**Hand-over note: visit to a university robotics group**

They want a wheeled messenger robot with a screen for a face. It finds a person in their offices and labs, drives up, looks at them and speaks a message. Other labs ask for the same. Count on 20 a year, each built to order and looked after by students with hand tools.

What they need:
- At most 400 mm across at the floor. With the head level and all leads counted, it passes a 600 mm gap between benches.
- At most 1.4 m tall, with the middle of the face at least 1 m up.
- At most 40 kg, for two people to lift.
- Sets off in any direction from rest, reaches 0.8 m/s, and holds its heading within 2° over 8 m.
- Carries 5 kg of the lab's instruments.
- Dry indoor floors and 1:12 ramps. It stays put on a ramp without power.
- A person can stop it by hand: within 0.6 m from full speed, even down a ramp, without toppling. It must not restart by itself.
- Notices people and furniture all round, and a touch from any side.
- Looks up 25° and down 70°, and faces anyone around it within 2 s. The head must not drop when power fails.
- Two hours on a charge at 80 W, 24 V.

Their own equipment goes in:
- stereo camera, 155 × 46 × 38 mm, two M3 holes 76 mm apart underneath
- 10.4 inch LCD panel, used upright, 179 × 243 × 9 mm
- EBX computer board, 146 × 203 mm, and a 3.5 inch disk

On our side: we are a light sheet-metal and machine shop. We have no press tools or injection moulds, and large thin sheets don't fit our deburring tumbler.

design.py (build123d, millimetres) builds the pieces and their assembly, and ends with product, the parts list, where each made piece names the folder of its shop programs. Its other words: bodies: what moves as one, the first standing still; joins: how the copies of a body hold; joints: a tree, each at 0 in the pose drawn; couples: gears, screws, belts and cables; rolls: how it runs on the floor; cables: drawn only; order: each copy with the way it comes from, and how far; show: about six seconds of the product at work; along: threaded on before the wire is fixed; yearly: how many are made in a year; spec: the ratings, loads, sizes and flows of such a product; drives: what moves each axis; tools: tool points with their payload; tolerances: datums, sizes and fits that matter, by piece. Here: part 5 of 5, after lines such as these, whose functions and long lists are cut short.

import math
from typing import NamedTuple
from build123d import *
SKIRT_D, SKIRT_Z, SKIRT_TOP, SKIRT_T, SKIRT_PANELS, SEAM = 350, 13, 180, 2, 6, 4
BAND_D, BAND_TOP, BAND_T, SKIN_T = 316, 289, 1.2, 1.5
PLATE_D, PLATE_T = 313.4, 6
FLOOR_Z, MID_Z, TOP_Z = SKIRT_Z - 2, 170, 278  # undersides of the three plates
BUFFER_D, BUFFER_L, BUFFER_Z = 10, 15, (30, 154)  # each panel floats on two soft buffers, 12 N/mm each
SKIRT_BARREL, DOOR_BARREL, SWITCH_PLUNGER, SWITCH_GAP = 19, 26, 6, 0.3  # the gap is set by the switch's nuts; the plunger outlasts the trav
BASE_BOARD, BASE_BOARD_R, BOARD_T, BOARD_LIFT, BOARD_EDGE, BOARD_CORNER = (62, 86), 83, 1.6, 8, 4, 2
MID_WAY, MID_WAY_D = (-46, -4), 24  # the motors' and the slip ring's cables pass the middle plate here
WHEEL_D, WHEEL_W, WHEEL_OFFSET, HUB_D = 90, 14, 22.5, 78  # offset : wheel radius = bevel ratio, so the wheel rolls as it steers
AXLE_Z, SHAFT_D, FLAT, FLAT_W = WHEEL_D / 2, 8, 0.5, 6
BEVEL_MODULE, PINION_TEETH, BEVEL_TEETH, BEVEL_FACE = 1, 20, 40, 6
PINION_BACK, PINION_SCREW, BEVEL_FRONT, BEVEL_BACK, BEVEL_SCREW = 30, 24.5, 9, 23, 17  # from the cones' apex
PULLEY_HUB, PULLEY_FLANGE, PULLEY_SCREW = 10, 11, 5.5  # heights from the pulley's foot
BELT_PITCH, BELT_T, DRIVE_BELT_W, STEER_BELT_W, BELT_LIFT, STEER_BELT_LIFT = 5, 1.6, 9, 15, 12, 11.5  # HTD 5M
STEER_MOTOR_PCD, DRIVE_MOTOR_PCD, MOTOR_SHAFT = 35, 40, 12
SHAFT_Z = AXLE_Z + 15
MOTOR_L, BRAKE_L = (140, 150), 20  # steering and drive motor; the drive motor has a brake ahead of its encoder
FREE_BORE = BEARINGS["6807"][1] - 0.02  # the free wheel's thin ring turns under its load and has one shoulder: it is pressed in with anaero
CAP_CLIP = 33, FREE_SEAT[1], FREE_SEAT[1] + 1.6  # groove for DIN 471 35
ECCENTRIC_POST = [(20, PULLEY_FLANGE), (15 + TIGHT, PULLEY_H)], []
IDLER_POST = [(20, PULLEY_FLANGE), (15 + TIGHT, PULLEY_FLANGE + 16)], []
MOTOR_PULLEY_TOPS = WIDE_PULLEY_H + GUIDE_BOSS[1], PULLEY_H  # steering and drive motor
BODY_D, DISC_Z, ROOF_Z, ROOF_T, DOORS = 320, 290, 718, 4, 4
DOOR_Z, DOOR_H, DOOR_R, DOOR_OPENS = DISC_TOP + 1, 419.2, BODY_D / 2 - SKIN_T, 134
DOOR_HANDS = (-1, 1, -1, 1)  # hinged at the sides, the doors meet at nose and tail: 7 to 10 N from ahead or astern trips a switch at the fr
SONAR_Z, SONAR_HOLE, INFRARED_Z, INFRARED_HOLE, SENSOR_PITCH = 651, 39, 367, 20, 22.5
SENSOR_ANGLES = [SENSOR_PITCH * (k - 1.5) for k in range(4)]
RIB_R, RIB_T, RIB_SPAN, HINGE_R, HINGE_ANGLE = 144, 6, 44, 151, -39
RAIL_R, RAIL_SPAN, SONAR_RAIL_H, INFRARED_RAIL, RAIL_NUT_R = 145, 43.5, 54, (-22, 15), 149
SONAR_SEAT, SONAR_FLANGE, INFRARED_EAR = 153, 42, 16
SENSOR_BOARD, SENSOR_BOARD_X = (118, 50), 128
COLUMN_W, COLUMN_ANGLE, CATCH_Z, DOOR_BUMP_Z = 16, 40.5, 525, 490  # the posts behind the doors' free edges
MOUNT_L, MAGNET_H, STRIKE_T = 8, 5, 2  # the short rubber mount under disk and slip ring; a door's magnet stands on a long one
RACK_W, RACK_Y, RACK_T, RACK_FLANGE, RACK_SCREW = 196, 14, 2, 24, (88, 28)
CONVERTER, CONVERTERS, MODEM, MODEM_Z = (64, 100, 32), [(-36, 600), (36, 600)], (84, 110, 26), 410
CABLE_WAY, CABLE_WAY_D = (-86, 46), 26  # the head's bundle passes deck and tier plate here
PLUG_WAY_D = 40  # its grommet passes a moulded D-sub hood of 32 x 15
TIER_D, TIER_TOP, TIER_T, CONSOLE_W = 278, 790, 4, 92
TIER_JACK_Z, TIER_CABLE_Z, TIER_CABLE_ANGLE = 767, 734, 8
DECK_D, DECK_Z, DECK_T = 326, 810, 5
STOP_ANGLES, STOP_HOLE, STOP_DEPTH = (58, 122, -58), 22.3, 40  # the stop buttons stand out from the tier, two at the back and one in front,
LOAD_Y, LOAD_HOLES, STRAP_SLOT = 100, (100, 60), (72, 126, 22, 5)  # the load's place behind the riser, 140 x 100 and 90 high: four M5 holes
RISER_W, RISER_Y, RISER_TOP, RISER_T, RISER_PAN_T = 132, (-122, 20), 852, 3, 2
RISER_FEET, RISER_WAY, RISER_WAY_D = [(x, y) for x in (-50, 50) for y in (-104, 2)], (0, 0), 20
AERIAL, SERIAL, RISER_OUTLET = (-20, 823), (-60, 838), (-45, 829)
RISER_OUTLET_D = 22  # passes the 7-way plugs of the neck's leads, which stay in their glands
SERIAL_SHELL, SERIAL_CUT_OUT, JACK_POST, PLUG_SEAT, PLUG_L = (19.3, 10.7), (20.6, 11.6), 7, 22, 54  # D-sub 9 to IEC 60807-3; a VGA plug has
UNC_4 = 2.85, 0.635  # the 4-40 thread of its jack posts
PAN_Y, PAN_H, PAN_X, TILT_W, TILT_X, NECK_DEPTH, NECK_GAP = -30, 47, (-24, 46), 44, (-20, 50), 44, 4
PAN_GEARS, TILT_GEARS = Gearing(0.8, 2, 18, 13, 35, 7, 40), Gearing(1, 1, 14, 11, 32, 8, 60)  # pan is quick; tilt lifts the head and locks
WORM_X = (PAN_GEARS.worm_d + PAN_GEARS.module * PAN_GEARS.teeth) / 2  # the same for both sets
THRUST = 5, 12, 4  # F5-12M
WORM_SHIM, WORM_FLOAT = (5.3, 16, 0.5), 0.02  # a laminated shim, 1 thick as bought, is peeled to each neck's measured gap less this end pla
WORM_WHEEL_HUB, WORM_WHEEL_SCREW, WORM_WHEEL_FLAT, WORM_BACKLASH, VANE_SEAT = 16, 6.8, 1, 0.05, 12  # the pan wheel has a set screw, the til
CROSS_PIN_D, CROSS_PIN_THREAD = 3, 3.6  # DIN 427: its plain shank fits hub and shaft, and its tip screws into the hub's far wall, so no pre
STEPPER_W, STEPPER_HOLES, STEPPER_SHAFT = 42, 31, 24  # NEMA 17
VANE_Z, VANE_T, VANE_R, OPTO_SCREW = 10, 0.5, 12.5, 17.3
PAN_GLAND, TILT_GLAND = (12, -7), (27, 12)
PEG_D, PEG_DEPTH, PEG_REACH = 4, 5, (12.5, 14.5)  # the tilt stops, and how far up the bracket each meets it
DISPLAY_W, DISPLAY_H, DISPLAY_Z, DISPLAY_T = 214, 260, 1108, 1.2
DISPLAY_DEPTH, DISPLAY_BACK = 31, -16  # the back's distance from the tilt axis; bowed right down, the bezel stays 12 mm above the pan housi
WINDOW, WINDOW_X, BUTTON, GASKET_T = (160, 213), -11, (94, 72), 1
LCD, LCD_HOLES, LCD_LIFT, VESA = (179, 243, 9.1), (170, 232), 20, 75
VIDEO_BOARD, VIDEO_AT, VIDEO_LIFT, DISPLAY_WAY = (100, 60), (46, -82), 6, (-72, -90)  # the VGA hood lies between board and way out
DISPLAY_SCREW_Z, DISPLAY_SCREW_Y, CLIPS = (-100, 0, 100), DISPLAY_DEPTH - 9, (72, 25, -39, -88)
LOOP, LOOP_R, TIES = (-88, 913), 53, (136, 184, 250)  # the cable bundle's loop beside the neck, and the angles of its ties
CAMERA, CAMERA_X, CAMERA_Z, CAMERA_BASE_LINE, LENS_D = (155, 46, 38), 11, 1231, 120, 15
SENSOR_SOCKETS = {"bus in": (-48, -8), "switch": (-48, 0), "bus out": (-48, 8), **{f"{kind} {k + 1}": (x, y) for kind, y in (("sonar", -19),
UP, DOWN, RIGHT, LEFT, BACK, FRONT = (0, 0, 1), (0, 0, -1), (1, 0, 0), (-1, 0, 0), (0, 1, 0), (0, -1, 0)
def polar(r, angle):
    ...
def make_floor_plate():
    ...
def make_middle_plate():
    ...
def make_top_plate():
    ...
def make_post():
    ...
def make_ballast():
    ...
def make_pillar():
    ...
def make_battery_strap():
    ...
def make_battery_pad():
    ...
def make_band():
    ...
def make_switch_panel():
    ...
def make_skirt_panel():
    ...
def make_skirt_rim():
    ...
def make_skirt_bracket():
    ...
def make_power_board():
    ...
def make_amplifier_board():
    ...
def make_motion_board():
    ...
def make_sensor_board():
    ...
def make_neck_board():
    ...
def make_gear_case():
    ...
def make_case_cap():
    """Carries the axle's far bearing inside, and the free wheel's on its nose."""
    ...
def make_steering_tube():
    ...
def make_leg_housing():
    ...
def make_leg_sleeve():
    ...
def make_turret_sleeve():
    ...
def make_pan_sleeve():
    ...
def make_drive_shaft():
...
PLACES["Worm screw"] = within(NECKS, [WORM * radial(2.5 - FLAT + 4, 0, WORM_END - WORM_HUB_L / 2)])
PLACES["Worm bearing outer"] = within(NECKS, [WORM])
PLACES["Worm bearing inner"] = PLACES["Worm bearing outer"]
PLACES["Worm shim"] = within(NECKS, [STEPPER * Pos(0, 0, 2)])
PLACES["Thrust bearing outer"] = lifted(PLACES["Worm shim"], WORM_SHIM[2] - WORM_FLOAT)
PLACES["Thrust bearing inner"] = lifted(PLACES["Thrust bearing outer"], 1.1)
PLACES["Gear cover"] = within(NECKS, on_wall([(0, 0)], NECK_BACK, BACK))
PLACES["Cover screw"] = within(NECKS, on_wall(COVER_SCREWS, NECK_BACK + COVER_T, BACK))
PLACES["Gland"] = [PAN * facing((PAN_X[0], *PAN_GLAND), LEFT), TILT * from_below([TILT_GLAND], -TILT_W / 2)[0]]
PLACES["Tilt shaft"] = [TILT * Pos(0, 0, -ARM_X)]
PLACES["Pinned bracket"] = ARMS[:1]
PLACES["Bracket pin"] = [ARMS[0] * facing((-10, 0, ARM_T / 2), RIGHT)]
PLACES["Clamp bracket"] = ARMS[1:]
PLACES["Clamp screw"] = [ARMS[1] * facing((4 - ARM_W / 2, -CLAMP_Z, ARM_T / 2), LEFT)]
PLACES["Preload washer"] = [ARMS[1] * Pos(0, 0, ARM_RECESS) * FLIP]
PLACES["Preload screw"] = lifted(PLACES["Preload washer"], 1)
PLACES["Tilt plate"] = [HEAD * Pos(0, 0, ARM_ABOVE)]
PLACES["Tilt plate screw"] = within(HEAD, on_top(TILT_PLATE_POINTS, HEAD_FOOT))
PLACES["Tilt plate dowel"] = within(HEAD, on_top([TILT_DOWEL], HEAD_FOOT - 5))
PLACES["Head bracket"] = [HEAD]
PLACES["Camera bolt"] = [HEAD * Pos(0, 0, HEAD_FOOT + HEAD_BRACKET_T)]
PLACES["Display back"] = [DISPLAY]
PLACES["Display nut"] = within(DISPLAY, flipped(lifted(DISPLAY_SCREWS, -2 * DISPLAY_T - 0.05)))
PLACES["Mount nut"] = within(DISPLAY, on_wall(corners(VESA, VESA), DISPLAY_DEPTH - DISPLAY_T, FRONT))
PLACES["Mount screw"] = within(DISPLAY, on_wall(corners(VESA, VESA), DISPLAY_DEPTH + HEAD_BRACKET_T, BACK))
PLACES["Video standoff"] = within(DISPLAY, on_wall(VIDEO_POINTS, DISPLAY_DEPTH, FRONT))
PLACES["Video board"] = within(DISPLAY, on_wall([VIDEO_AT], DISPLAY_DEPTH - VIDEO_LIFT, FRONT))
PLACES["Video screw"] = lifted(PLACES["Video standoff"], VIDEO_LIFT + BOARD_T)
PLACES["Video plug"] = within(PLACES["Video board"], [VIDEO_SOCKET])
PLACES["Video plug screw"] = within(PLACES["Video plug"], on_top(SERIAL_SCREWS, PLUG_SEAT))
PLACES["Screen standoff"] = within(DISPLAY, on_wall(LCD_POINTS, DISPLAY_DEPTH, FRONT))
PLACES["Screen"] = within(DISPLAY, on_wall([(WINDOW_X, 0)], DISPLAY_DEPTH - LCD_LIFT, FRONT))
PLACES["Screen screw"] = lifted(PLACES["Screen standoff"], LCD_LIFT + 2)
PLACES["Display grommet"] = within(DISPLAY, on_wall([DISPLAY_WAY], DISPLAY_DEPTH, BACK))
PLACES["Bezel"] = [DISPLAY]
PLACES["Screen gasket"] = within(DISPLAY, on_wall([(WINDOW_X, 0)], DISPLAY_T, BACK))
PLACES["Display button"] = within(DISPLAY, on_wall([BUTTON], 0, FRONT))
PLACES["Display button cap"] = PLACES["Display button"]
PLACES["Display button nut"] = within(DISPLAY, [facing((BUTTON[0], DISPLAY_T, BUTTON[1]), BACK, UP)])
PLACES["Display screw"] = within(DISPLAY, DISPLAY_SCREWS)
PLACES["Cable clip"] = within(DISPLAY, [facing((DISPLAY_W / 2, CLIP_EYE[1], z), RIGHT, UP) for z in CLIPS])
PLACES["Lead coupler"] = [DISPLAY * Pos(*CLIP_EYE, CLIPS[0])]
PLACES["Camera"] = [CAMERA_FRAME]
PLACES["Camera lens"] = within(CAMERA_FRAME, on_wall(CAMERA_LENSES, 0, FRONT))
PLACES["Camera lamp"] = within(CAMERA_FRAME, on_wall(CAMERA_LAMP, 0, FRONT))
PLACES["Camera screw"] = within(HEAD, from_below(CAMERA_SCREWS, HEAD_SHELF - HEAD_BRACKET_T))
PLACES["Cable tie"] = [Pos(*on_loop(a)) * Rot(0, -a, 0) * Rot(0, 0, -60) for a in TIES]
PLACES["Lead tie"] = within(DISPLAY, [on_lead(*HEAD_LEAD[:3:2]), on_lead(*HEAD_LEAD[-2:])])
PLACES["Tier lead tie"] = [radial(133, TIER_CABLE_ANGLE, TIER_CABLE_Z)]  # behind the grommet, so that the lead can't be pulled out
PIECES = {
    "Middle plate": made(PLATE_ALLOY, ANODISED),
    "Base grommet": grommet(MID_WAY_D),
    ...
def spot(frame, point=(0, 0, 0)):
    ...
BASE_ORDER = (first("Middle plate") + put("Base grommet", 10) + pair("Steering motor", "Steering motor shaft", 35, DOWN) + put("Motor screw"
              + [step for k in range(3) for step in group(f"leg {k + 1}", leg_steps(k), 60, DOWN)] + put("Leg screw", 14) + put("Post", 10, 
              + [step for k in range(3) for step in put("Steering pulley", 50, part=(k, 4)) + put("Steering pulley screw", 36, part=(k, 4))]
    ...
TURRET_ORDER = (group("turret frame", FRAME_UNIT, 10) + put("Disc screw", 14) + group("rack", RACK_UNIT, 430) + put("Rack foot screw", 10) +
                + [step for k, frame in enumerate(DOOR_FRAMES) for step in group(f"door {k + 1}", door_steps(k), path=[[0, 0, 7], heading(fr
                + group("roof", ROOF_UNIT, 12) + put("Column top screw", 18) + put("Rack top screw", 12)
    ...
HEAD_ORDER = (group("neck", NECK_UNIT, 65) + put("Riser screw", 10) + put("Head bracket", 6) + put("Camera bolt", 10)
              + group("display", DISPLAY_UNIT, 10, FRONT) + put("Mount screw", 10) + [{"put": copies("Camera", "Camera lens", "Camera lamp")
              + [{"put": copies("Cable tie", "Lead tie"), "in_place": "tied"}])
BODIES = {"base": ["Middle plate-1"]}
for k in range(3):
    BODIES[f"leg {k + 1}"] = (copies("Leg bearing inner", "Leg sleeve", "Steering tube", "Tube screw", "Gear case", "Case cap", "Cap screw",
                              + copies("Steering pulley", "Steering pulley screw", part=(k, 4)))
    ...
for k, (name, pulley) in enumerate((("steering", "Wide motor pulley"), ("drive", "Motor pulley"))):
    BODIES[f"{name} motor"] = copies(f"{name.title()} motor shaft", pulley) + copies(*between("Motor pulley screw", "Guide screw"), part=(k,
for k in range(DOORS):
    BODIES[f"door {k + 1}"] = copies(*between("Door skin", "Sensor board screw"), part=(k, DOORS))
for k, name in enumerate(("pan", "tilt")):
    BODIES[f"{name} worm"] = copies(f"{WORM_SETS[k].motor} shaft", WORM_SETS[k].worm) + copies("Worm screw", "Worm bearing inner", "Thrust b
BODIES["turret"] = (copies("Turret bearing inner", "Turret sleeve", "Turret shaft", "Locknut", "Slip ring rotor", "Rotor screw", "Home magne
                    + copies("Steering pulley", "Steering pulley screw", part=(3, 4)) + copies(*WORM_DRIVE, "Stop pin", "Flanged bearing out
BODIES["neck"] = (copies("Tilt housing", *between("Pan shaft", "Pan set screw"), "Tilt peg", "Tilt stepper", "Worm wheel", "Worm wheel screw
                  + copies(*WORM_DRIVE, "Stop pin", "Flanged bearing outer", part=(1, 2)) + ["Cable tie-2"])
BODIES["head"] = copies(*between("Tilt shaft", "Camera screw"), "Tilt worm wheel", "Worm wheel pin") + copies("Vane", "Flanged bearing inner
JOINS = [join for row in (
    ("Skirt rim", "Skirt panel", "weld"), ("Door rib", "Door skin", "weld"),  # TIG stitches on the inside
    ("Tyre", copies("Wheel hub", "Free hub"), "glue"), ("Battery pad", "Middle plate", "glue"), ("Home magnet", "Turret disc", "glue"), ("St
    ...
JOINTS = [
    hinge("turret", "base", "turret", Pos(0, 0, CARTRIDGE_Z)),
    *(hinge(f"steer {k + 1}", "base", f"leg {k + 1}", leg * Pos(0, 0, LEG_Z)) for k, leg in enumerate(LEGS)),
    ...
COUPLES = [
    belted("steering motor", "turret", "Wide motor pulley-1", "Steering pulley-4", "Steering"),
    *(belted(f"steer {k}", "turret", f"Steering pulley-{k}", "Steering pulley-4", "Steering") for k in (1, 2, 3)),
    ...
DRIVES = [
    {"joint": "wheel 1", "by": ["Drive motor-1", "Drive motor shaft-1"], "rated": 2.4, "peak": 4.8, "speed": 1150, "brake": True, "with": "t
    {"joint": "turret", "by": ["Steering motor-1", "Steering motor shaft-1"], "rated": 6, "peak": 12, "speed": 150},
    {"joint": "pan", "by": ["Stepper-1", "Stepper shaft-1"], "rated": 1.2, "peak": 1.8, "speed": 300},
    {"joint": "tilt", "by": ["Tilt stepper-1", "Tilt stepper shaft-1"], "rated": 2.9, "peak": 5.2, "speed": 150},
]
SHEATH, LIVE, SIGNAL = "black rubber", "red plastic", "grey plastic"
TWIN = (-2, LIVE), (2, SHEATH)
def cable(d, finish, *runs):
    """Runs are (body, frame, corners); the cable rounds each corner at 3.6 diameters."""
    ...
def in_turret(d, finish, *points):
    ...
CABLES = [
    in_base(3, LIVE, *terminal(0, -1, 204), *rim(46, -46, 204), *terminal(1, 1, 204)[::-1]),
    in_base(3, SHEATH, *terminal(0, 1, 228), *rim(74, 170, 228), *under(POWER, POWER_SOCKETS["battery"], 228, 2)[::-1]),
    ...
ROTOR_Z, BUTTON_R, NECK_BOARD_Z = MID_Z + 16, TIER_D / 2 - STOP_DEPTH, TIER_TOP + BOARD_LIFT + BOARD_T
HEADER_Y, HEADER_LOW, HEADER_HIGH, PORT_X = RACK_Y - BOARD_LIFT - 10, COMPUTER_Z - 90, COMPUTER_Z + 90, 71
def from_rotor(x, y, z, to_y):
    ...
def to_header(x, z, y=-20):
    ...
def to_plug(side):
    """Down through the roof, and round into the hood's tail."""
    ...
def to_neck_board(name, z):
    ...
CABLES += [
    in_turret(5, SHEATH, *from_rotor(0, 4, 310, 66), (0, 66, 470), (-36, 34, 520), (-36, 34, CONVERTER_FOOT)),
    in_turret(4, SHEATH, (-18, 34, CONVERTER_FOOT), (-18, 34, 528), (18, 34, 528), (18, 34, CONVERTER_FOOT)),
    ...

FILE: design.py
def door_leads(k):
    door, frame, leads = f"door {k + 1}", DOOR_FRAMES[k], []
    face = SENSOR_BOARD_X - BOARD_T
    for n, angle in enumerate(SENSOR_ANGLES):
        for kind, r, z, over in (("sonar", SONAR_SEAT - 9, SONAR_Z, SONAR_Z + 39), ("infrared", RAIL_R - 1.6, INFRARED_Z, SONAR_Z - 39)):
            y, down = SENSOR_SOCKETS[f"{kind} {n + 1}"]
            points = [(*polar(r, angle), z), (*polar(r - 10, angle), z), (*polar(r - 10, angle), over), (face - 14, y, over), (face - 14, y, SONAR_Z - down), (face, y, SONAR_Z - down)]
            leads.append(cable(2.5, SIGNAL, (door, frame, points)))
    return leads


def over_hinge(k, socket, shift, pin=0):
    """From a sensor board down the door beside its hinge, and across in a hanging loop."""
    y, down = SENSOR_SOCKETS[socket]
    x, y, z, hand = SENSOR_BOARD_X - BOARD_T, y + pin, SONAR_Z - down, DOOR_HANDS[k]
    across = [(x - 22, 62, z)] if hand < 0 else []
    on_door = [(x, y, z), (x - 22, y, z), *across, (*polar(134 - shift, hand * HINGE_ANGLE), z - 30), (*polar(134 - shift, hand * HINGE_ANGLE), 590)]
    on_frame = [(*polar(r - shift, hand * angle), h) for r, angle, h in ((132, HINGE_ANGLE, 540 - shift), (109, HINGE_ANGLE - 2, 540 - shift), (109, HINGE_ANGLE - 2, 600))]
    return [(f"door {k + 1}", DOOR_FRAMES[k], on_door), ("turret", DOOR_FRAMES[k], on_frame)]


def backward(runs):
    return [(body, frame, points[::-1]) for body, frame, points in runs[::-1]]


def switch_lead(k, side, finish):
    """Round the inside of the door to the column behind its free edge."""
    way = [(114, angle, 597) for angle in (-26, -4, 18, COLUMN_ANGLE)] + [(114, COLUMN_ANGLE, DOOR_BUMP_Z)]
    to_switch = [(*polar(r + side, DOOR_HANDS[k] * angle), z + side) for r, angle, z in way]
    tail = *polar(DOOR_R - SWITCH_GAP - SWITCH_PLUNGER - DOOR_BARREL, DOOR_HANDS[k] * COLUMN_ANGLE), DOOR_BUMP_Z + side
    return cable(1.5, finish, *over_hinge(k, "switch", 9 - side / 2, side / 2), ("turret", DOOR_FRAMES[k], [*to_switch, tail]))


def chain(k, *points):
    return cable(3, SIGNAL, *over_hinge(k, "bus out", 4), ("turret", HERE, points), *backward(over_hinge(k + 1, "bus in", 0)))


CABLES += [lead for k in range(DOORS) for lead in door_leads(k)]
CABLES += [switch_lead(k, side, finish) for k in range(DOORS) for side, finish in TWIN]
CABLES += [cable(3, SIGNAL, *over_hinge(0, "bus in", 0, 2), ("turret", HERE, [(98, -44, 616), (84, -44, HEADER_LOW), *to_header(42, HEADER_LOW, -44)])),
           cable(2.5, LIVE, *over_hinge(0, "bus in", -3.5, -2), ("turret", HERE, [(100, -52, 612), (88, -52, 450), (0.5, -66, 400), *from_rotor(0.5, -6, 306, -66)[::-1]])),
           chain(0, (100, -14, 628), (104, 18, 628)), chain(1, (94, 50, 616), (56, 84, 616), (-56, 84, 616), (-98, 50, 616)), chain(2, (-100, 14, 628), (-104, -18, 628))]


def neck_leads(k, body, gland):
    """From the gland through the gear pocket to the optical switch, and through the cover's notch to the motor."""
    return [cable(1.5, SIGNAL, (body, NECKS[k], [*gland, (-0.5, 14, -8), (-0.5, 30, -7), (-5, 40, -7), (-5, 52, -7), (WORM_X - STEPPER_W / 2, 52, -7)])),
            cable(1.2, SIGNAL, (body, NECKS[k], [*gland, *([(-2, 17, -8), (-10, 18, -6)] if k else [(-11, 18, -1)]), (-10, 18, VANE_Z), (-3, 17, VANE_Z)]))]


def loop(x, y):
    """The bundle's loop beside the neck; x and y set one cable off from its middle."""
    return [(body, HERE, [on_loop(tie + side, x + 1.6, y) for side in (-14, 14)]) for body, tie in zip(("head", "neck", "turret"), TIES)]


def down_the_deck(x, y, z):
    return [(-68 + x, -10, 858), *((CABLE_WAY[0] + x, CABLE_WAY[1] + y, h) for h in (856, z))]


def out_of_riser(name, x):
    return [*to_neck_board(name, RISER_OUTLET[1])[::-1], (RISER_OUTLET[0] + x, 0, RISER_OUTLET[1]), (RISER_OUTLET[0] + x, 42, RISER_OUTLET[1])]


def out_of_display(z, x, start, under):
    """From the video board's left edge, or from the hood on it, out through the back, and round under the display's lower edge."""
    way_out = [(DISPLAY_WAY[0] + x, y, VIDEO_AT[1] + z) for y in (VIDEO_Y, DISPLAY_DEPTH + 46)]
    return "head", DISPLAY, [(VIDEO_AT[0] - VIDEO_BOARD[0] / 2 - start, VIDEO_Y, VIDEO_AT[1] + z), *way_out, under]


# Slack for the ends of pan and tilt: the tilt motor's lead has a bight on the deck behind the riser, and the camera's lead one inside the tier
TILT_SLACK = (16, 42, 862), (16, 42, DECK_Z + DECK_T + 3), (-52, 42, DECK_Z + DECK_T + 3)
CAMERA_DROP = 2, 7
CAMERA_SLACK = [(CABLE_WAY[0] + CAMERA_DROP[0] + x, CABLE_WAY[1] + CAMERA_DROP[1], z) for x, z in ((52, 770), (52, 738), (0, 738), (0, 700))]
VIDEO_Y = DISPLAY_DEPTH - VIDEO_LIFT - VIDEO_SOCKET.position.Z
# The display's button works the video board's on/off input; a bight in its leads lets the bezel come off
BUTTON_TAIL, BUTTON_LEAD_Y, KEY_INPUT = -PUSH_BUTTON[0][1], DISPLAY_DEPTH - 5, (VIDEO_AT[0] + 36, VIDEO_Y, VIDEO_AT[1] + 18)
BUTTON_LEAD = [(BUTTON[0], BUTTON_TAIL, BUTTON[1]), *((BUTTON[0], BUTTON_LEAD_Y, BUTTON[1] - down) for down in (0, 16)), (54, VIDEO_Y, 12), (*KEY_INPUT[:2], -28), KEY_INPUT]
PAN_GLAND_AT, TILT_GLAND_AT = spot(PAN, (PAN_X[0] + 6, *PAN_GLAND)), spot(TILT, (*TILT_GLAND, 6 - TILT_W / 2))
CABLES += [
    *neck_leads(0, "turret", [(PAN_X[0] + 6, *PAN_GLAND), (-11, *PAN_GLAND)]), *neck_leads(1, "neck", [(*TILT_GLAND, 6 - TILT_W / 2), (*TILT_GLAND, -9)]),
    in_turret(4.5, SHEATH, *out_of_riser("pan", -2.5), (-80, 30, 858), (-84, *PAN_GLAND_AT[1:]), PAN_GLAND_AT),
    cable(4.5, SHEATH, ("turret", HERE, [*out_of_riser("tilt", 2.5), *TILT_SLACK, (-84, 42, 838), (-72, -16, 860)]), *backward(loop(-3.6, 1))[:2], ("neck", HERE, [(-118, -28, 956), (-62, *TILT_GLAND_AT[1:]), TILT_GLAND_AT])),
    cable(6, SHEATH, out_of_display(0, -8, PLUG_L, (-36, 78, -142)), *loop(0, -4), ("turret", HERE, [*down_the_deck(-4, 2, 752), *to_plug(-1)])),
    cable(4, SIGNAL, out_of_display(-19, 2, 0, (-38, 68, -136)), *loop(5, 0), ("turret", HERE, [*down_the_deck(4, 0, 756), (60, 24, 756), (100, 0, TIER_JACK_Z), (TIER_D / 2 - 13, 0, TIER_JACK_Z)])),
    cable(1, SIGNAL, ("head", DISPLAY, [(VIDEO_AT[0], DISPLAY_DEPTH - VIDEO_LIFT - 3, VIDEO_AT[1] + 14), (VIDEO_AT[0], DISPLAY_DEPTH - VIDEO_LIFT - 3, 0), (VIDEO_AT[0], DISPLAY_DEPTH - LCD_LIFT, 0)])),
    *(cable(1.5, finish, ("head", DISPLAY, [(VIDEO_AT[0] + 26 + z, y, VIDEO_AT[1] + up) for y, up in ((VIDEO_Y, 18), (VIDEO_Y, 40), (DISPLAY_DEPTH - LCD_LIFT, 40))])) for z, finish in TWIN),
    *(cable(1.5, finish, ("head", DISPLAY, [(x + side, y, z) for x, y, z in BUTTON_LEAD])) for side, finish in TWIN),
    cable(4, "white plastic", ("head", CAMERA_FRAME, [(60, CAMERA[1], 14), (60, CAMERA[1] + 18, 14), (96, CAMERA[1] + 18, 4)]),
          ("head", DISPLAY, [(136, 34, 120), (*CLIP_EYE, 96), (*CLIP_EYE, CLIPS[0] + 9)])),
    cable(1.5, "#4a2a5a plastic", ("head", DISPLAY, [(CLIP_EYE[0] + x, CLIP_EYE[1], CLIPS[0] + z) for x, z in ((4, 5), (22, 7), (22, -5), (4, -5))])),  # the spare length of two cores
    cable(4, SHEATH, ("head", DISPLAY, [(*CLIP_EYE, CLIPS[0] - 9), (*CLIP_EYE, -132), *HEAD_LEAD]), *loop(1, 4),
          ("turret", HERE, [*down_the_deck(*CAMERA_DROP, CAMERA_SLACK[0][2]), *CAMERA_SLACK, (-108, 30, 690), (-106, -3, 662), (-PORT_X, -3, 662)])),
]

def placed(name, piece):
    return [place * piece for place in PLACES[name]]


if __name__ == "__main__":
    assembly = Compound(children=[
        *placed("Middle plate", make_middle_plate()),  # Middle plate
        *placed("Base grommet", make_grommet(MID_WAY_D, PLATE_T)),  # Base grommet
        *placed("Floor plate", make_floor_plate()),  # Floor plate
        *placed("Top plate", make_top_plate()),  # Top plate
        *placed("Anti-tip ball", make_ball_unit()),  # Anti-tip ball
        *placed("Ballast", make_ballast()),  # Ballast
        *placed("Ballast screw", make_screw("flat", 4, 12)),  # Ballast screw
        *placed("Post", make_post()),  # Post
        *placed("Post top screw", make_screw("flat", 4, 12)),  # Post top screw
        *placed("Post foot screw", make_screw("flat", 4, 12)),  # Post foot screw
        *placed("Pillar", make_pillar()),  # Pillar
        *placed("Pillar foot screw", make_screw("cap", 6, 16)),  # Pillar foot screw
        *placed("Pillar top screw", make_screw("flat", 6, 16)),  # Pillar top screw
        *placed("Battery", make_battery()),  # Battery
        *placed("Battery pad", make_battery_pad()),  # Battery pad
        *placed("Battery strap", make_battery_strap()),  # Battery strap
        *placed("Strap screw", make_screw("button", 4, 10)),  # Strap screw
        *placed("Band", make_band()),  # Band
        *placed("Band screw", make_screw("button", 3, 8)),  # Band screw
        *placed("Skirt panel", make_skirt_panel()),  # Skirt panel
        *placed("Skirt rim", make_skirt_rim()),  # Skirt rim
        *placed("Skirt screw", make_screw("flat", 3, 6)),  # Skirt screw
        *placed("Skirt buffer", make_buffer(BUFFER_L)),  # Skirt buffer
        *placed("Skirt bracket", make_skirt_bracket()),  # Skirt bracket
        *placed("Buffer nut", make_nut(3, 5.5, 2.4)),  # Buffer nut
        *placed("Skirt switch", make_contact_switch(SKIRT_BARREL)),  # Skirt switch
        *placed("Skirt switch nut", make_nut(8, 13, 4)),  # Skirt switch nut
        *placed("Bracket nut", make_clinch_nut(4)),  # Bracket nut
        *placed("Bracket top screw", make_screw("cap", 4, 8)),  # Bracket top screw
        *placed("Bracket foot screw", make_screw("flat", 4, 12)),  # Bracket foot screw
        *placed("Leg housing", make_leg_housing()),  # Leg housing
        *placed("Leg screw", make_screw("flat", 4, 12)),  # Leg screw
        *placed("Leg bearing outer", make_outer_ring("6905")),  # Leg bearing outer
        *placed("Leg bearing inner", make_inner_ring("6905")),  # Leg bearing inner
        *placed("Leg sleeve", make_leg_sleeve()),  # Leg sleeve
        *placed("Steering tube", make_steering_tube()),  # Steering tube
        *placed("Tube screw", make_screw("cap", 4, 12)),  # Tube screw
        *placed("Gear case", make_gear_case()),  # Gear case
        *placed("Case cap", make_case_cap()),  # Case cap
        *placed("Cap screw", make_screw("flat", 3, 10)),  # Cap screw
        *placed("Shaft bearing outer", make_outer_ring("698")),  # Shaft bearing outer
        *placed("Shaft bearing inner", make_inner_ring("698")),  # Shaft bearing inner
        *placed("Drive shaft", make_drive_shaft()),  # Drive shaft
        *placed("Bevel pinion", make_bevel(PINION_TEETH, BEVEL_TEETH, SHAFT_Z - AXLE_Z + 0.2, PINION_BACK, 16, PINION_SCREW)),  # Bevel pinion
        *placed("Pinion screw", make_screw("set", 4, 4)),  # Pinion screw
        *placed("Bevel gear", make_bevel(BEVEL_TEETH, PINION_TEETH, BEVEL_FRONT, BEVEL_BACK, 24, BEVEL_SCREW)),  # Bevel gear
        *placed("Bevel screw", make_screw("set", 4, 8)),  # Bevel screw
        *placed("Axle", make_axle()),  # Axle
        *placed("Axle bearing outer", make_outer_ring("608")),  # Axle bearing outer
        *placed("Axle bearing inner", make_inner_ring("608")),  # Axle bearing inner
        *placed("Wheel key", make_key()),  # Wheel key
        *placed("Wheel hub", make_wheel_hub()),  # Wheel hub
        *placed("Tyre", make_tyre()),  # Tyre
        *placed("Wheel washer", make_ring(3.2, 12, 1)),  # Wheel washer
        *placed("Wheel screw", make_screw("button", 3, 8)),  # Wheel screw
        *placed("Free hub", make_free_hub()),  # Free hub
        *placed("Free bearing outer", make_outer_ring("6807")),  # Free bearing outer
        *placed("Free bearing inner", make_inner_ring("6807")),  # Free bearing inner
        *placed("Free wheel clip", make_circlip(CAP_CLIP[0], 39, 1.5, 6)),  # Free wheel clip
        *placed("Steering pulley", make_steering_pulley()),  # Steering pulley
        *placed("Steering pulley screw", make_screw("cap", 4, 16)),  # Steering pulley screw
        *placed("Drive pulley", make_drive_pulley()),  # Drive pulley
        *placed("Drive pulley screw", make_screw("set", 4, 10)),  # Drive pulley screw
        *placed("Steering motor", make_gearmotor(42, MOTOR_L[0], 22, STEER_MOTOR_PCD)),  # Steering motor
        *placed("Steering motor shaft", make_gearmotor_shaft(MOTOR_PULLEY_TOPS[0])),  # Steering motor shaft
        *placed("Drive motor", make_gearmotor(52, MOTOR_L[1], 26, DRIVE_MOTOR_PCD, BRAKE_L)),  # Drive motor
        *placed("Drive motor shaft", make_gearmotor_shaft(MOTOR_PULLEY_TOPS[1])),  # Drive motor shaft
        *placed("Motor screw", make_screw("flat", 4, 12)),  # Motor screw
        *placed("Motor plate", make_motor_plate()),  # Motor plate
        *placed("Motor spacer", make_motor_spacer()),  # Motor spacer
        *placed("Motor plate screw", make_screw("cap", 4, 30)),  # Motor plate screw
        *placed("Wide motor pulley", make_wide_motor_pulley()),  # Wide motor pulley
        *placed("Motor pulley", make_motor_pulley()),  # Motor pulley
        *placed("Motor pulley screw", make_screw("set", 4, 8)),  # Motor pulley screw
        *placed("Belt guide", make_belt_guide()),  # Belt guide
        *placed("Guide screw", make_screw("button", 4, 10)),  # Guide screw
        *placed("Idler post", make_idler_post()),  # Idler post
        *placed("Idler washer", make_ring(6.4, 12, 1.6)),  # Idler washer
        *placed("Idler screw", make_screw("cap", 6, 16)),  # Idler screw
        *placed("Eccentric post", make_eccentric_post()),  # Eccentric post
        *placed("Eccentric screw", make_screw("cap", 5, 30)),  # Eccentric screw
        *placed("Wide idler outer", make_outer_ring("3202")),  # Wide idler outer
        *placed("Wide idler inner", make_inner_ring("3202")),  # Wide idler inner
        *placed("Idler outer", make_outer_ring("6202")),  # Idler outer
        *placed("Idler inner", make_inner_ring("6202")),  # Idler inner
        *placed("Steering belt", make_belt(STEER_BELT, STEER_BELT_W)),  # Steering belt
        *placed("Drive belt", make_belt(DRIVE_BELT, DRIVE_BELT_W)),  # Drive belt
        *placed("Turret housing", make_turret_housing()),  # Turret housing
        *placed("Housing screw", make_screw("flat", 5, 12)),  # Housing screw
        *placed("Turret bearing outer", make_outer_ring("6007")),  # Turret bearing outer
        *placed("Turret bearing inner", make_inner_ring("6007")),  # Turret bearing inner
        *placed("Turret sleeve", make_turret_sleeve()),  # Turret sleeve
        *placed("Turret shaft", make_turret_shaft()),  # Turret shaft
        *placed("Locknut", make_locknut()),  # Locknut
        *placed("Slip ring buffer", make_buffer(MOUNT_L)),  # Slip ring buffer
        *placed("Slip ring", make_slip_ring()),  # Slip ring
        *placed("Slip ring rotor", make_round((0, -19.8), (15.96, -19.8), (15.96, ROTOR_Z - RING_Z), (0, ROTOR_Z - RING_Z))),  # Slip ring rotor
        *placed("Slip ring screw", make_screw("button", 3, 6)),  # Slip ring screw
        *placed("Rotor screw", make_screw("set", 4, 4)),  # Rotor screw
        *placed("Home switch", make_switch(DISC_Z - TOP_Z - 1, 16, 3)),  # Home switch
        *placed("Home magnet", make_round((0, 0), (6, 0), (6, 3), (0, 3))),  # Home magnet
        *placed("Motion board", make_motion_board()),  # Motion board
        *placed("Amplifier board", make_amplifier_board()),  # Amplifier board
        *placed("Power board", make_power_board()),  # Power board
        *placed("Board spacer", make_hex_spacer(3, BOARD_LIFT)),  # Board spacer
        *placed("Board screw", make_screw("button", 3, 6)),  # Board screw
        *placed("Switch panel", make_switch_panel()),  # Switch panel
        *placed("Panel nut", make_clinch_nut(4)),  # Panel nut
        *placed("Panel screw", make_screw("flat", 4, 12)),  # Panel screw
        *placed("Main switch", make_rocker_switch()),  # Main switch
        *placed("Charging socket", make_round((0, -14), (9, -14), (9, -10), (12, -10), (12, 0), (15, 0), (15, 2), (12, 2), (12, 6), (9.5, 6), (9.5, -3), (0, -3))),  # Charging socket
        *placed("Charging socket nut", make_nut(12, 15, 3)),  # Charging socket nut
        *placed("Fuse holder", make_round((0, -24), (10, -24), (10, -10), (12, -10), (12, 0), (15, 0), (15, 2), (12, 2), (12, 7), (0, 7))),  # Fuse holder
        *placed("Fuse holder nut", make_nut(12, 15, 3)),  # Fuse holder nut
        *placed("Reset button", make_round(*PUSH_BUTTON)),  # Reset button
        *placed("Reset button cap", make_round(*BUTTON_CAP)),  # Reset button cap
        *placed("Reset button nut", make_nut(10, 16, 5)),  # Reset button nut
        *placed("Turret disc", make_turret_disc()),  # Turret disc
        *placed("Disc screw", make_screw("flat", 5, 12)),  # Disc screw
        *placed("Column", make_column()),  # Column
        *placed("Column foot screw", make_screw("flat", 5, 16)),  # Column foot screw
        *placed("Column top screw", make_screw("flat", 5, 16)),  # Column top screw
        *placed("Roof disc", make_roof_disc()),  # Roof disc
        *placed("Roof grommet", make_grommet(PLUG_WAY_D, ROOF_T)),  # Roof grommet
        *placed("Lower hinge pin", make_pin(5, 12)),  # Lower hinge pin
        *placed("Upper hinge pin", make_pin(5, 10)),  # Upper hinge pin
        *placed("Door buffer", make_buffer(BUFFER_L)),  # Door buffer
        *placed("Door magnet", make_round((0, -3.4), (3, -3.4), (3, 0), (16, 0), (16, MAGNET_H), (0, MAGNET_H))),  # Door magnet
        *placed("Door switch", make_contact_switch(DOOR_BARREL)),  # Door switch
        *placed("Door switch nut", make_nut(8, 13, 4)),  # Door switch nut
        *placed("Door skin", make_door_skin()),  # Door skin
        *placed("Door rib", make_door_rib()),  # Door rib
        *placed("Hinge bush", make_round((5.06, -5), (7.04, -5), (7.04, 0), (11, 0), (11, 1), (5.06, 1))),  # Hinge bush
        *placed("Door stud", make_pin(3, 15, blunt=True)),  # Door stud
        *placed("Strike", make_strike()),  # Strike
        *placed("Sonar rail", make_sonar_rail()),  # Sonar rail
        *placed("Infrared rail", make_infrared_rail()),  # Infrared rail
        *placed("Rail nut", make_nut(3, 5.5, 2.4)),  # Rail nut
        *placed("Sonar", make_round((0, -4), (34, -4), (35, -4.5), (38, -4.5), (38, 0), (SONAR_FLANGE, 0), (SONAR_FLANGE, 3), (30, 3), (30, 9), (0, 9))),  # Sonar
        *placed("Sonar ring", make_circlip(37, 44.5, 1.75, 9)),  # Sonar ring
        *placed("Infrared sensor", make_infrared_sensor()),  # Infrared sensor
        *placed("Infrared screw", make_tapping_screw()),  # Infrared screw
        *placed("Sensor board", make_sensor_board()),  # Sensor board
        *placed("Sensor board screw", make_tapping_screw()),  # Sensor board screw
        *placed("Rack", make_rack()),  # Rack
        *placed("Rack nut", make_clinch_nut(4)),  # Rack nut
        *placed("Rack grommet", make_grommet(CABLE_WAY_D, RACK_T)),  # Rack grommet
        *placed("Rack foot screw", make_screw("button", 4, 8)),  # Rack foot screw
        *placed("Rack top screw", make_screw("button", 4, 10)),  # Rack top screw
        *placed("Computer standoff", make_ring(3, 4.2, RACK_T + BOARD_LIFT)),  # Computer standoff
        *placed("Computer", make_computer()),  # Computer
        *placed("Computer screw", make_screw("button", 3, 6)),  # Computer screw
        *placed("Computer plug", make_serial_plug()),  # Computer plug
        *placed("Computer plug screw", make_plug_screw()),  # Computer plug screw
        *placed("Disk", make_disk()),  # Disk
        *placed("Disk buffer", make_buffer(MOUNT_L, DISK_STUD)),  # Disk buffer
        *placed("Disk screw", make_screw("button", 3, 5)),  # Disk screw
        *placed("Logic converter", make_flanged_box(*CONVERTER)),  # Logic converter
        *placed("Display converter", make_flanged_box(*CONVERTER)),  # Display converter
        *placed("Radio modem", make_flanged_box(*MODEM)),  # Radio modem
        *placed("Unit nut", make_clinch_nut(3)),  # Unit nut
        *placed("Unit screw", make_screw("button", 3, 6)),  # Unit screw
        *placed("Tier post", make_tier_post()),  # Tier post
        *placed("Tier foot screw", make_screw("button", 4, 12)),  # Tier foot screw
        *placed("Fan", make_fan()),  # Fan
        *placed("Fan screw", make_screw("cap", 4, 20)),  # Fan screw

        *placed("Console", make_console()),  # Console
        *placed("Console screw", make_screw("button", 4, 6)),  # Console screw
        *placed("Speaker", make_speaker()),  # Speaker
        *placed("Speaker stud", make_pin(3, 10, blunt=True)),  # Speaker stud
        *placed("Speaker nut", make_nut(3, 5.5, 2.4)),  # Speaker nut
        *placed("Tier shroud", make_tier_shroud()),  # Tier shroud
        *placed("Shroud screw", make_screw("button", 4, 8)),  # Shroud screw
        *placed("Tier socket", make_round(*JACK)),  # Tier socket
        *placed("Tier socket nut", make_nut(8, 13, 4)),  # Tier socket nut
        *placed("Tier grommet", make_grommet(12, SKIN_T)),  # Tier grommet
        *placed("Supply plug", make_supply_plug()),  # Supply plug
        *placed("Tier plate", make_tier_plate()),  # Tier plate
        *placed("Tier plate grommet", make_grommet(PLUG_WAY_D, TIER_T)),  # Tier plate grommet
        *placed("Tier top screw", make_screw("flat", 4, 12)),  # Tier top screw
        *placed("Deck spacer", make_hex_spacer(4, DECK_Z - TIER_TOP)),  # Deck spacer
        *placed("Deck", make_deck()),  # Deck
        *placed("Deck grommet", make_grommet(PLUG_WAY_D, DECK_T)),  # Deck grommet
        *placed("Deck screw", make_screw("flat", 4, 12)),  # Deck screw
        *placed("Stop button", make_round((0, -STOP_DEPTH), (21, -STOP_DEPTH), (21, -14), (22, -14), (22, 0), (29, 0), (29, 12), (24, 12), (24, 18), (40, 18), (40, 24), (34, 29), (0, 31))),  # Stop button
        *placed("Stop button nut", make_nut(22, 27, 4)),  # Stop button nut
        *placed("Riser pan", make_riser_pan()),  # Riser pan
        *placed("Riser nut", make_clinch_nut(4)),  # Riser nut
        *placed("Riser pan grommet", make_grommet(RISER_WAY_D, RISER_PAN_T)),  # Riser pan grommet
        *placed("Riser foot screw", make_screw("button", 4, 6)),  # Riser foot screw
        *placed("Neck board standoff", make_ring(3, 4.2, BOARD_LIFT)),  # Neck board standoff
        *placed("Neck board", make_neck_board()),  # Neck board
        *placed("Neck board screw", make_screw("button", 3, 6)),  # Neck board screw
        *placed("Riser cover", make_riser_cover()),  # Riser cover
        *placed("Riser screw", make_screw("button", 4, 8)),  # Riser screw
        *placed("Riser grommet", make_grommet(RISER_OUTLET_D, RISER_T)),  # Riser grommet
        *placed("Aerial", make_round((0, -6), (6, -6), (6, 0), (9, 0), (9, 8), (6, 10), (6, 54), (11, 58), (11, 94), (8, 98), (0, 98))),  # Aerial
        *placed("Aerial nut", make_nut(6, 10, 3)),  # Aerial nut
        *placed("Serial socket", make_serial_socket()),  # Serial socket
        *placed("Serial screw", make_jack_post()),  # Serial screw
        *placed("Serial nut", make_nut(UNC_4[0], 4.75, 1.6)),  # Serial nut
        *placed("Serial plug", make_serial_plug()),  # Serial plug
        *placed("Plug screw", make_plug_screw()),  # Plug screw
        *placed("Pan housing", make_pan_housing()),  # Pan housing
        *placed("Pan foot screw", make_screw("cap", 4, 10)),  # Pan foot screw
        *placed("Tilt housing", make_tilt_housing()),  # Tilt housing
        *placed("Flanged bearing outer", make_outer_ring("688", 18)),  # Flanged bearing outer
        *placed("Flanged bearing inner", make_inner_ring("688")),  # Flanged bearing inner
        *placed("Pan shaft", make_pan_shaft()),  # Pan shaft
        *placed("Pan sleeve", make_pan_sleeve()),  # Pan sleeve
        *placed("Pan shim", make_ring(8.1, 10.5, 0.5)),  # Pan shim
        *placed("Pan clip", make_circlip(6, 12, 0.7, 5.2)),  # Pan clip
        *placed("Pan set screw", make_screw("set", 4, 8)),  # Pan set screw
        *placed("Stop pin", make_pin(3, 8)),  # Stop pin
        *placed("Tilt peg", make_pin(PEG_D, 10)),  # Tilt peg
        *placed("Worm wheel", make_worm_wheel()),  # Worm wheel
        *placed("Tilt worm wheel", make_tilt_worm_wheel()),  # Tilt worm wheel
        *placed("Worm wheel screw", make_screw("set", 5, 5)),  # Worm wheel screw
        *placed("Worm wheel pin", make_shank_screw(CROSS_PIN_D, WORM_WHEEL_HUB)),  # Worm wheel pin
        *placed("Vane", make_vane()),  # Vane
        *placed("Optical switch", make_optical_switch()),  # Optical switch
        *placed("Optical switch screw", make_screw("cap", 2, 6)),  # Optical switch screw
        *placed("Stepper", make_stepper(PAN_GEARS.motor_l)),  # Stepper
        *placed("Tilt stepper", make_stepper(TILT_GEARS.motor_l)),  # Tilt stepper
        *placed("Stepper shaft", make_stepper_shaft()),  # Stepper shaft
        *placed("Tilt stepper shaft", make_stepper_shaft()),  # Tilt stepper shaft
        *placed("Stepper screw", make_screw("cap", 3, 45)),  # Stepper screw
        *placed("Worm", make_worm()),  # Worm
        *placed("Tilt worm", make_tilt_worm()),  # Tilt worm
        *placed("Worm screw", make_screw("set", 3, 4)),  # Worm screw
        *placed("Worm bearing outer", make_outer_ring("625")),  # Worm bearing outer
        *placed("Worm bearing inner", make_inner_ring("625")),  # Worm bearing inner
        *placed("Worm shim", make_ring(*WORM_SHIM[:2], WORM_SHIM[2] - WORM_FLOAT)),  # Worm shim
        *placed("Thrust bearing outer", make_ring(THRUST[0] + 0.2, THRUST[1], 1)),  # Thrust bearing outer
        *placed("Thrust bearing inner", make_ring(*THRUST[:2], THRUST[2] - 1.1)),  # Thrust bearing inner
        *placed("Gear cover", make_gear_cover()),  # Gear cover
        *placed("Cover screw", make_screw("button", 2.5, 6)),  # Cover screw
        *placed("Gland", make_gland()),  # Gland
        *placed("Tilt shaft", make_tilt_shaft()),  # Tilt shaft
        *placed("Pinned bracket", make_pinned_bracket()),  # Pinned bracket
        *placed("Bracket pin", make_pin(3, 20)),  # Bracket pin
        *placed("Clamp bracket", make_clamp_bracket()),  # Clamp bracket
        *placed("Clamp screw", make_screw("cap", 3, 16)),  # Clamp screw
        *placed("Preload washer", make_ring(3.2, 12, 1)),  # Preload washer
        *placed("Preload screw", make_screw("button", 3, 8)),  # Preload screw
        *placed("Tilt plate", make_tilt_plate()),  # Tilt plate
        *placed("Tilt plate screw", make_screw("flat", 3, 12)),  # Tilt plate screw
        *placed("Tilt plate dowel", make_pin(3, 8)),  # Tilt plate dowel
        *placed("Head bracket", make_head_bracket()),  # Head bracket
        *placed("Camera bolt", make_screw("cap", 6.35, 9.5)),  # Camera bolt
        *placed("Display back", make_display_back()),  # Display back
        *placed("Display nut", make_clinch_nut(3)),  # Display nut
        *placed("Mount nut", make_clinch_nut(4)),  # Mount nut
        *placed("Mount screw", make_screw("button", 4, 8)),  # Mount screw
        *placed("Video standoff", make_ring(3, 4.2, 6)),  # Video standoff
        *placed("Video board", make_video_board()),  # Video board
        *placed("Video screw", make_screw("button", 3, 6)),  # Video screw
        *placed("Video plug", make_serial_plug()),  # Video plug
        *placed("Video plug screw", make_plug_screw()),  # Video plug screw
        *placed("Screen standoff", make_ring(3, 4.2, LCD_LIFT)),  # Screen standoff
        *placed("Screen", make_lcd()),  # Screen
        *placed("Screen screw", make_screw("button", 3, 6)),  # Screen screw
        *placed("Display grommet", make_grommet(PLUG_WAY_D, DISPLAY_T)),  # Display grommet
        *placed("Bezel", make_bezel()),  # Bezel
        *placed("Screen gasket", make_screen_gasket()),  # Screen gasket
        *placed("Display button", make_round(*PUSH_BUTTON)),  # Display button
        *placed("Display button cap", make_round(*BUTTON_CAP)),  # Display button cap
        *placed("Display button nut", make_nut(10, 16, 5)),  # Display button nut
        *placed("Display screw", make_screw("button", 3, 6)),  # Display screw
        *placed("Cable clip", make_cable_clip()),  # Cable clip
        *placed("Lead coupler", make_round((0, -9), (6, -9), (8.4, -6), (8.4, 6), (6, 9), (0, 9))),  # Lead coupler
        *placed("Camera", make_camera()),  # Camera
        *placed("Camera lens", make_round((0, -10), (LENS_D, -10), (LENS_D, -0.5), (11, -0.5), (8, -3), (5, -2.3), (0, -2))),  # Camera lens
        *placed("Camera lamp", make_round((0, -4), (5, -4), (5, 0), (3, 0.8), (0, 1))),  # Camera lamp
        *placed("Camera screw", make_screw("cap", 3, 8)),  # Camera screw
        *placed("Cable tie", make_cable_tie(15.6)),  # Cable tie
        *placed("Lead tie", make_cable_tie(4)),  # Lead tie
        *placed("Tier lead tie", make_cable_tie(5)),  # Tier lead tie
    ])

product = {
    "name": "Messenger robot",
    "yearly": 20,
    "pieces": {name: facts if "bought" in facts else {"folder": name.lower().replace(" ", "_"), **facts} for name, facts in PIECES.items()},
    "bodies": BODIES,
    "joins": JOINS,
    "joints": JOINTS,
    "couples": COUPLES,
    "drives": DRIVES,
    "rolls": {"along": list(FRONT), "wheels": [[f"wheel {k}", f"Tyre-{k}"] for k in (1, 2, 3)] + [[f"free wheel {k}", f"Tyre-{k + 3}"] for k in (1, 2, 3)], "driven_by": "wheel 1"},
    "tools": [{"on": "Camera-1", "at": spot(CAMERA_FRAME, (0, 0, CAMERA[2] / 2)), "payload_kg": 0},
              {"on": "Deck-1", "at": [0, LOAD_Y, DECK_Z + DECK_T], "payload_kg": 5}],
    "cables": CABLES,
    "tolerances": {  # bearing seats with one shoulder and no clip
        "Free hub": {"features": [{"at": [FREE_BORE / 2, 0, WHEEL_W / 2], "size": "H6"}]},
        **{name: {"features": [{"at": [-d / 2, 0, (PULLEY_FLANGE + top) / 2], "size": "js6"}]} for name, (d, top) in (("Idler post", IDLER_POST[0][-1]), ("Eccentric post", ECCENTRIC_POST[0][-1]))},
    },
    "order": BASE_ORDER + TURRET_ORDER + HEAD_ORDER,
    "show": [
        {"move": {"wheel 1": 540}, "seconds": 1.5},
        {"move": {"pan": 85, "tilt": -15}, "seconds": 0.8},
        {"move": {"pan": -85}, "seconds": 1.1},
        {"move": {"turret": -85, "pan": 0, "tilt": 0}, "seconds": 1},
        {"move": {"tilt": 42}, "seconds": 0.6},
        {"move": {"tilt": 0}, "seconds": 0.5},
        {"move": {"turret": 0}, "seconds": 0.9},
    ],
    "spec": {"grams": 33000, "volts": 24, "watts": 80, "run_hours": 2, "size": [SKIRT_D, SKIRT_D, CAMERA_Z + CAMERA[2]]},
}
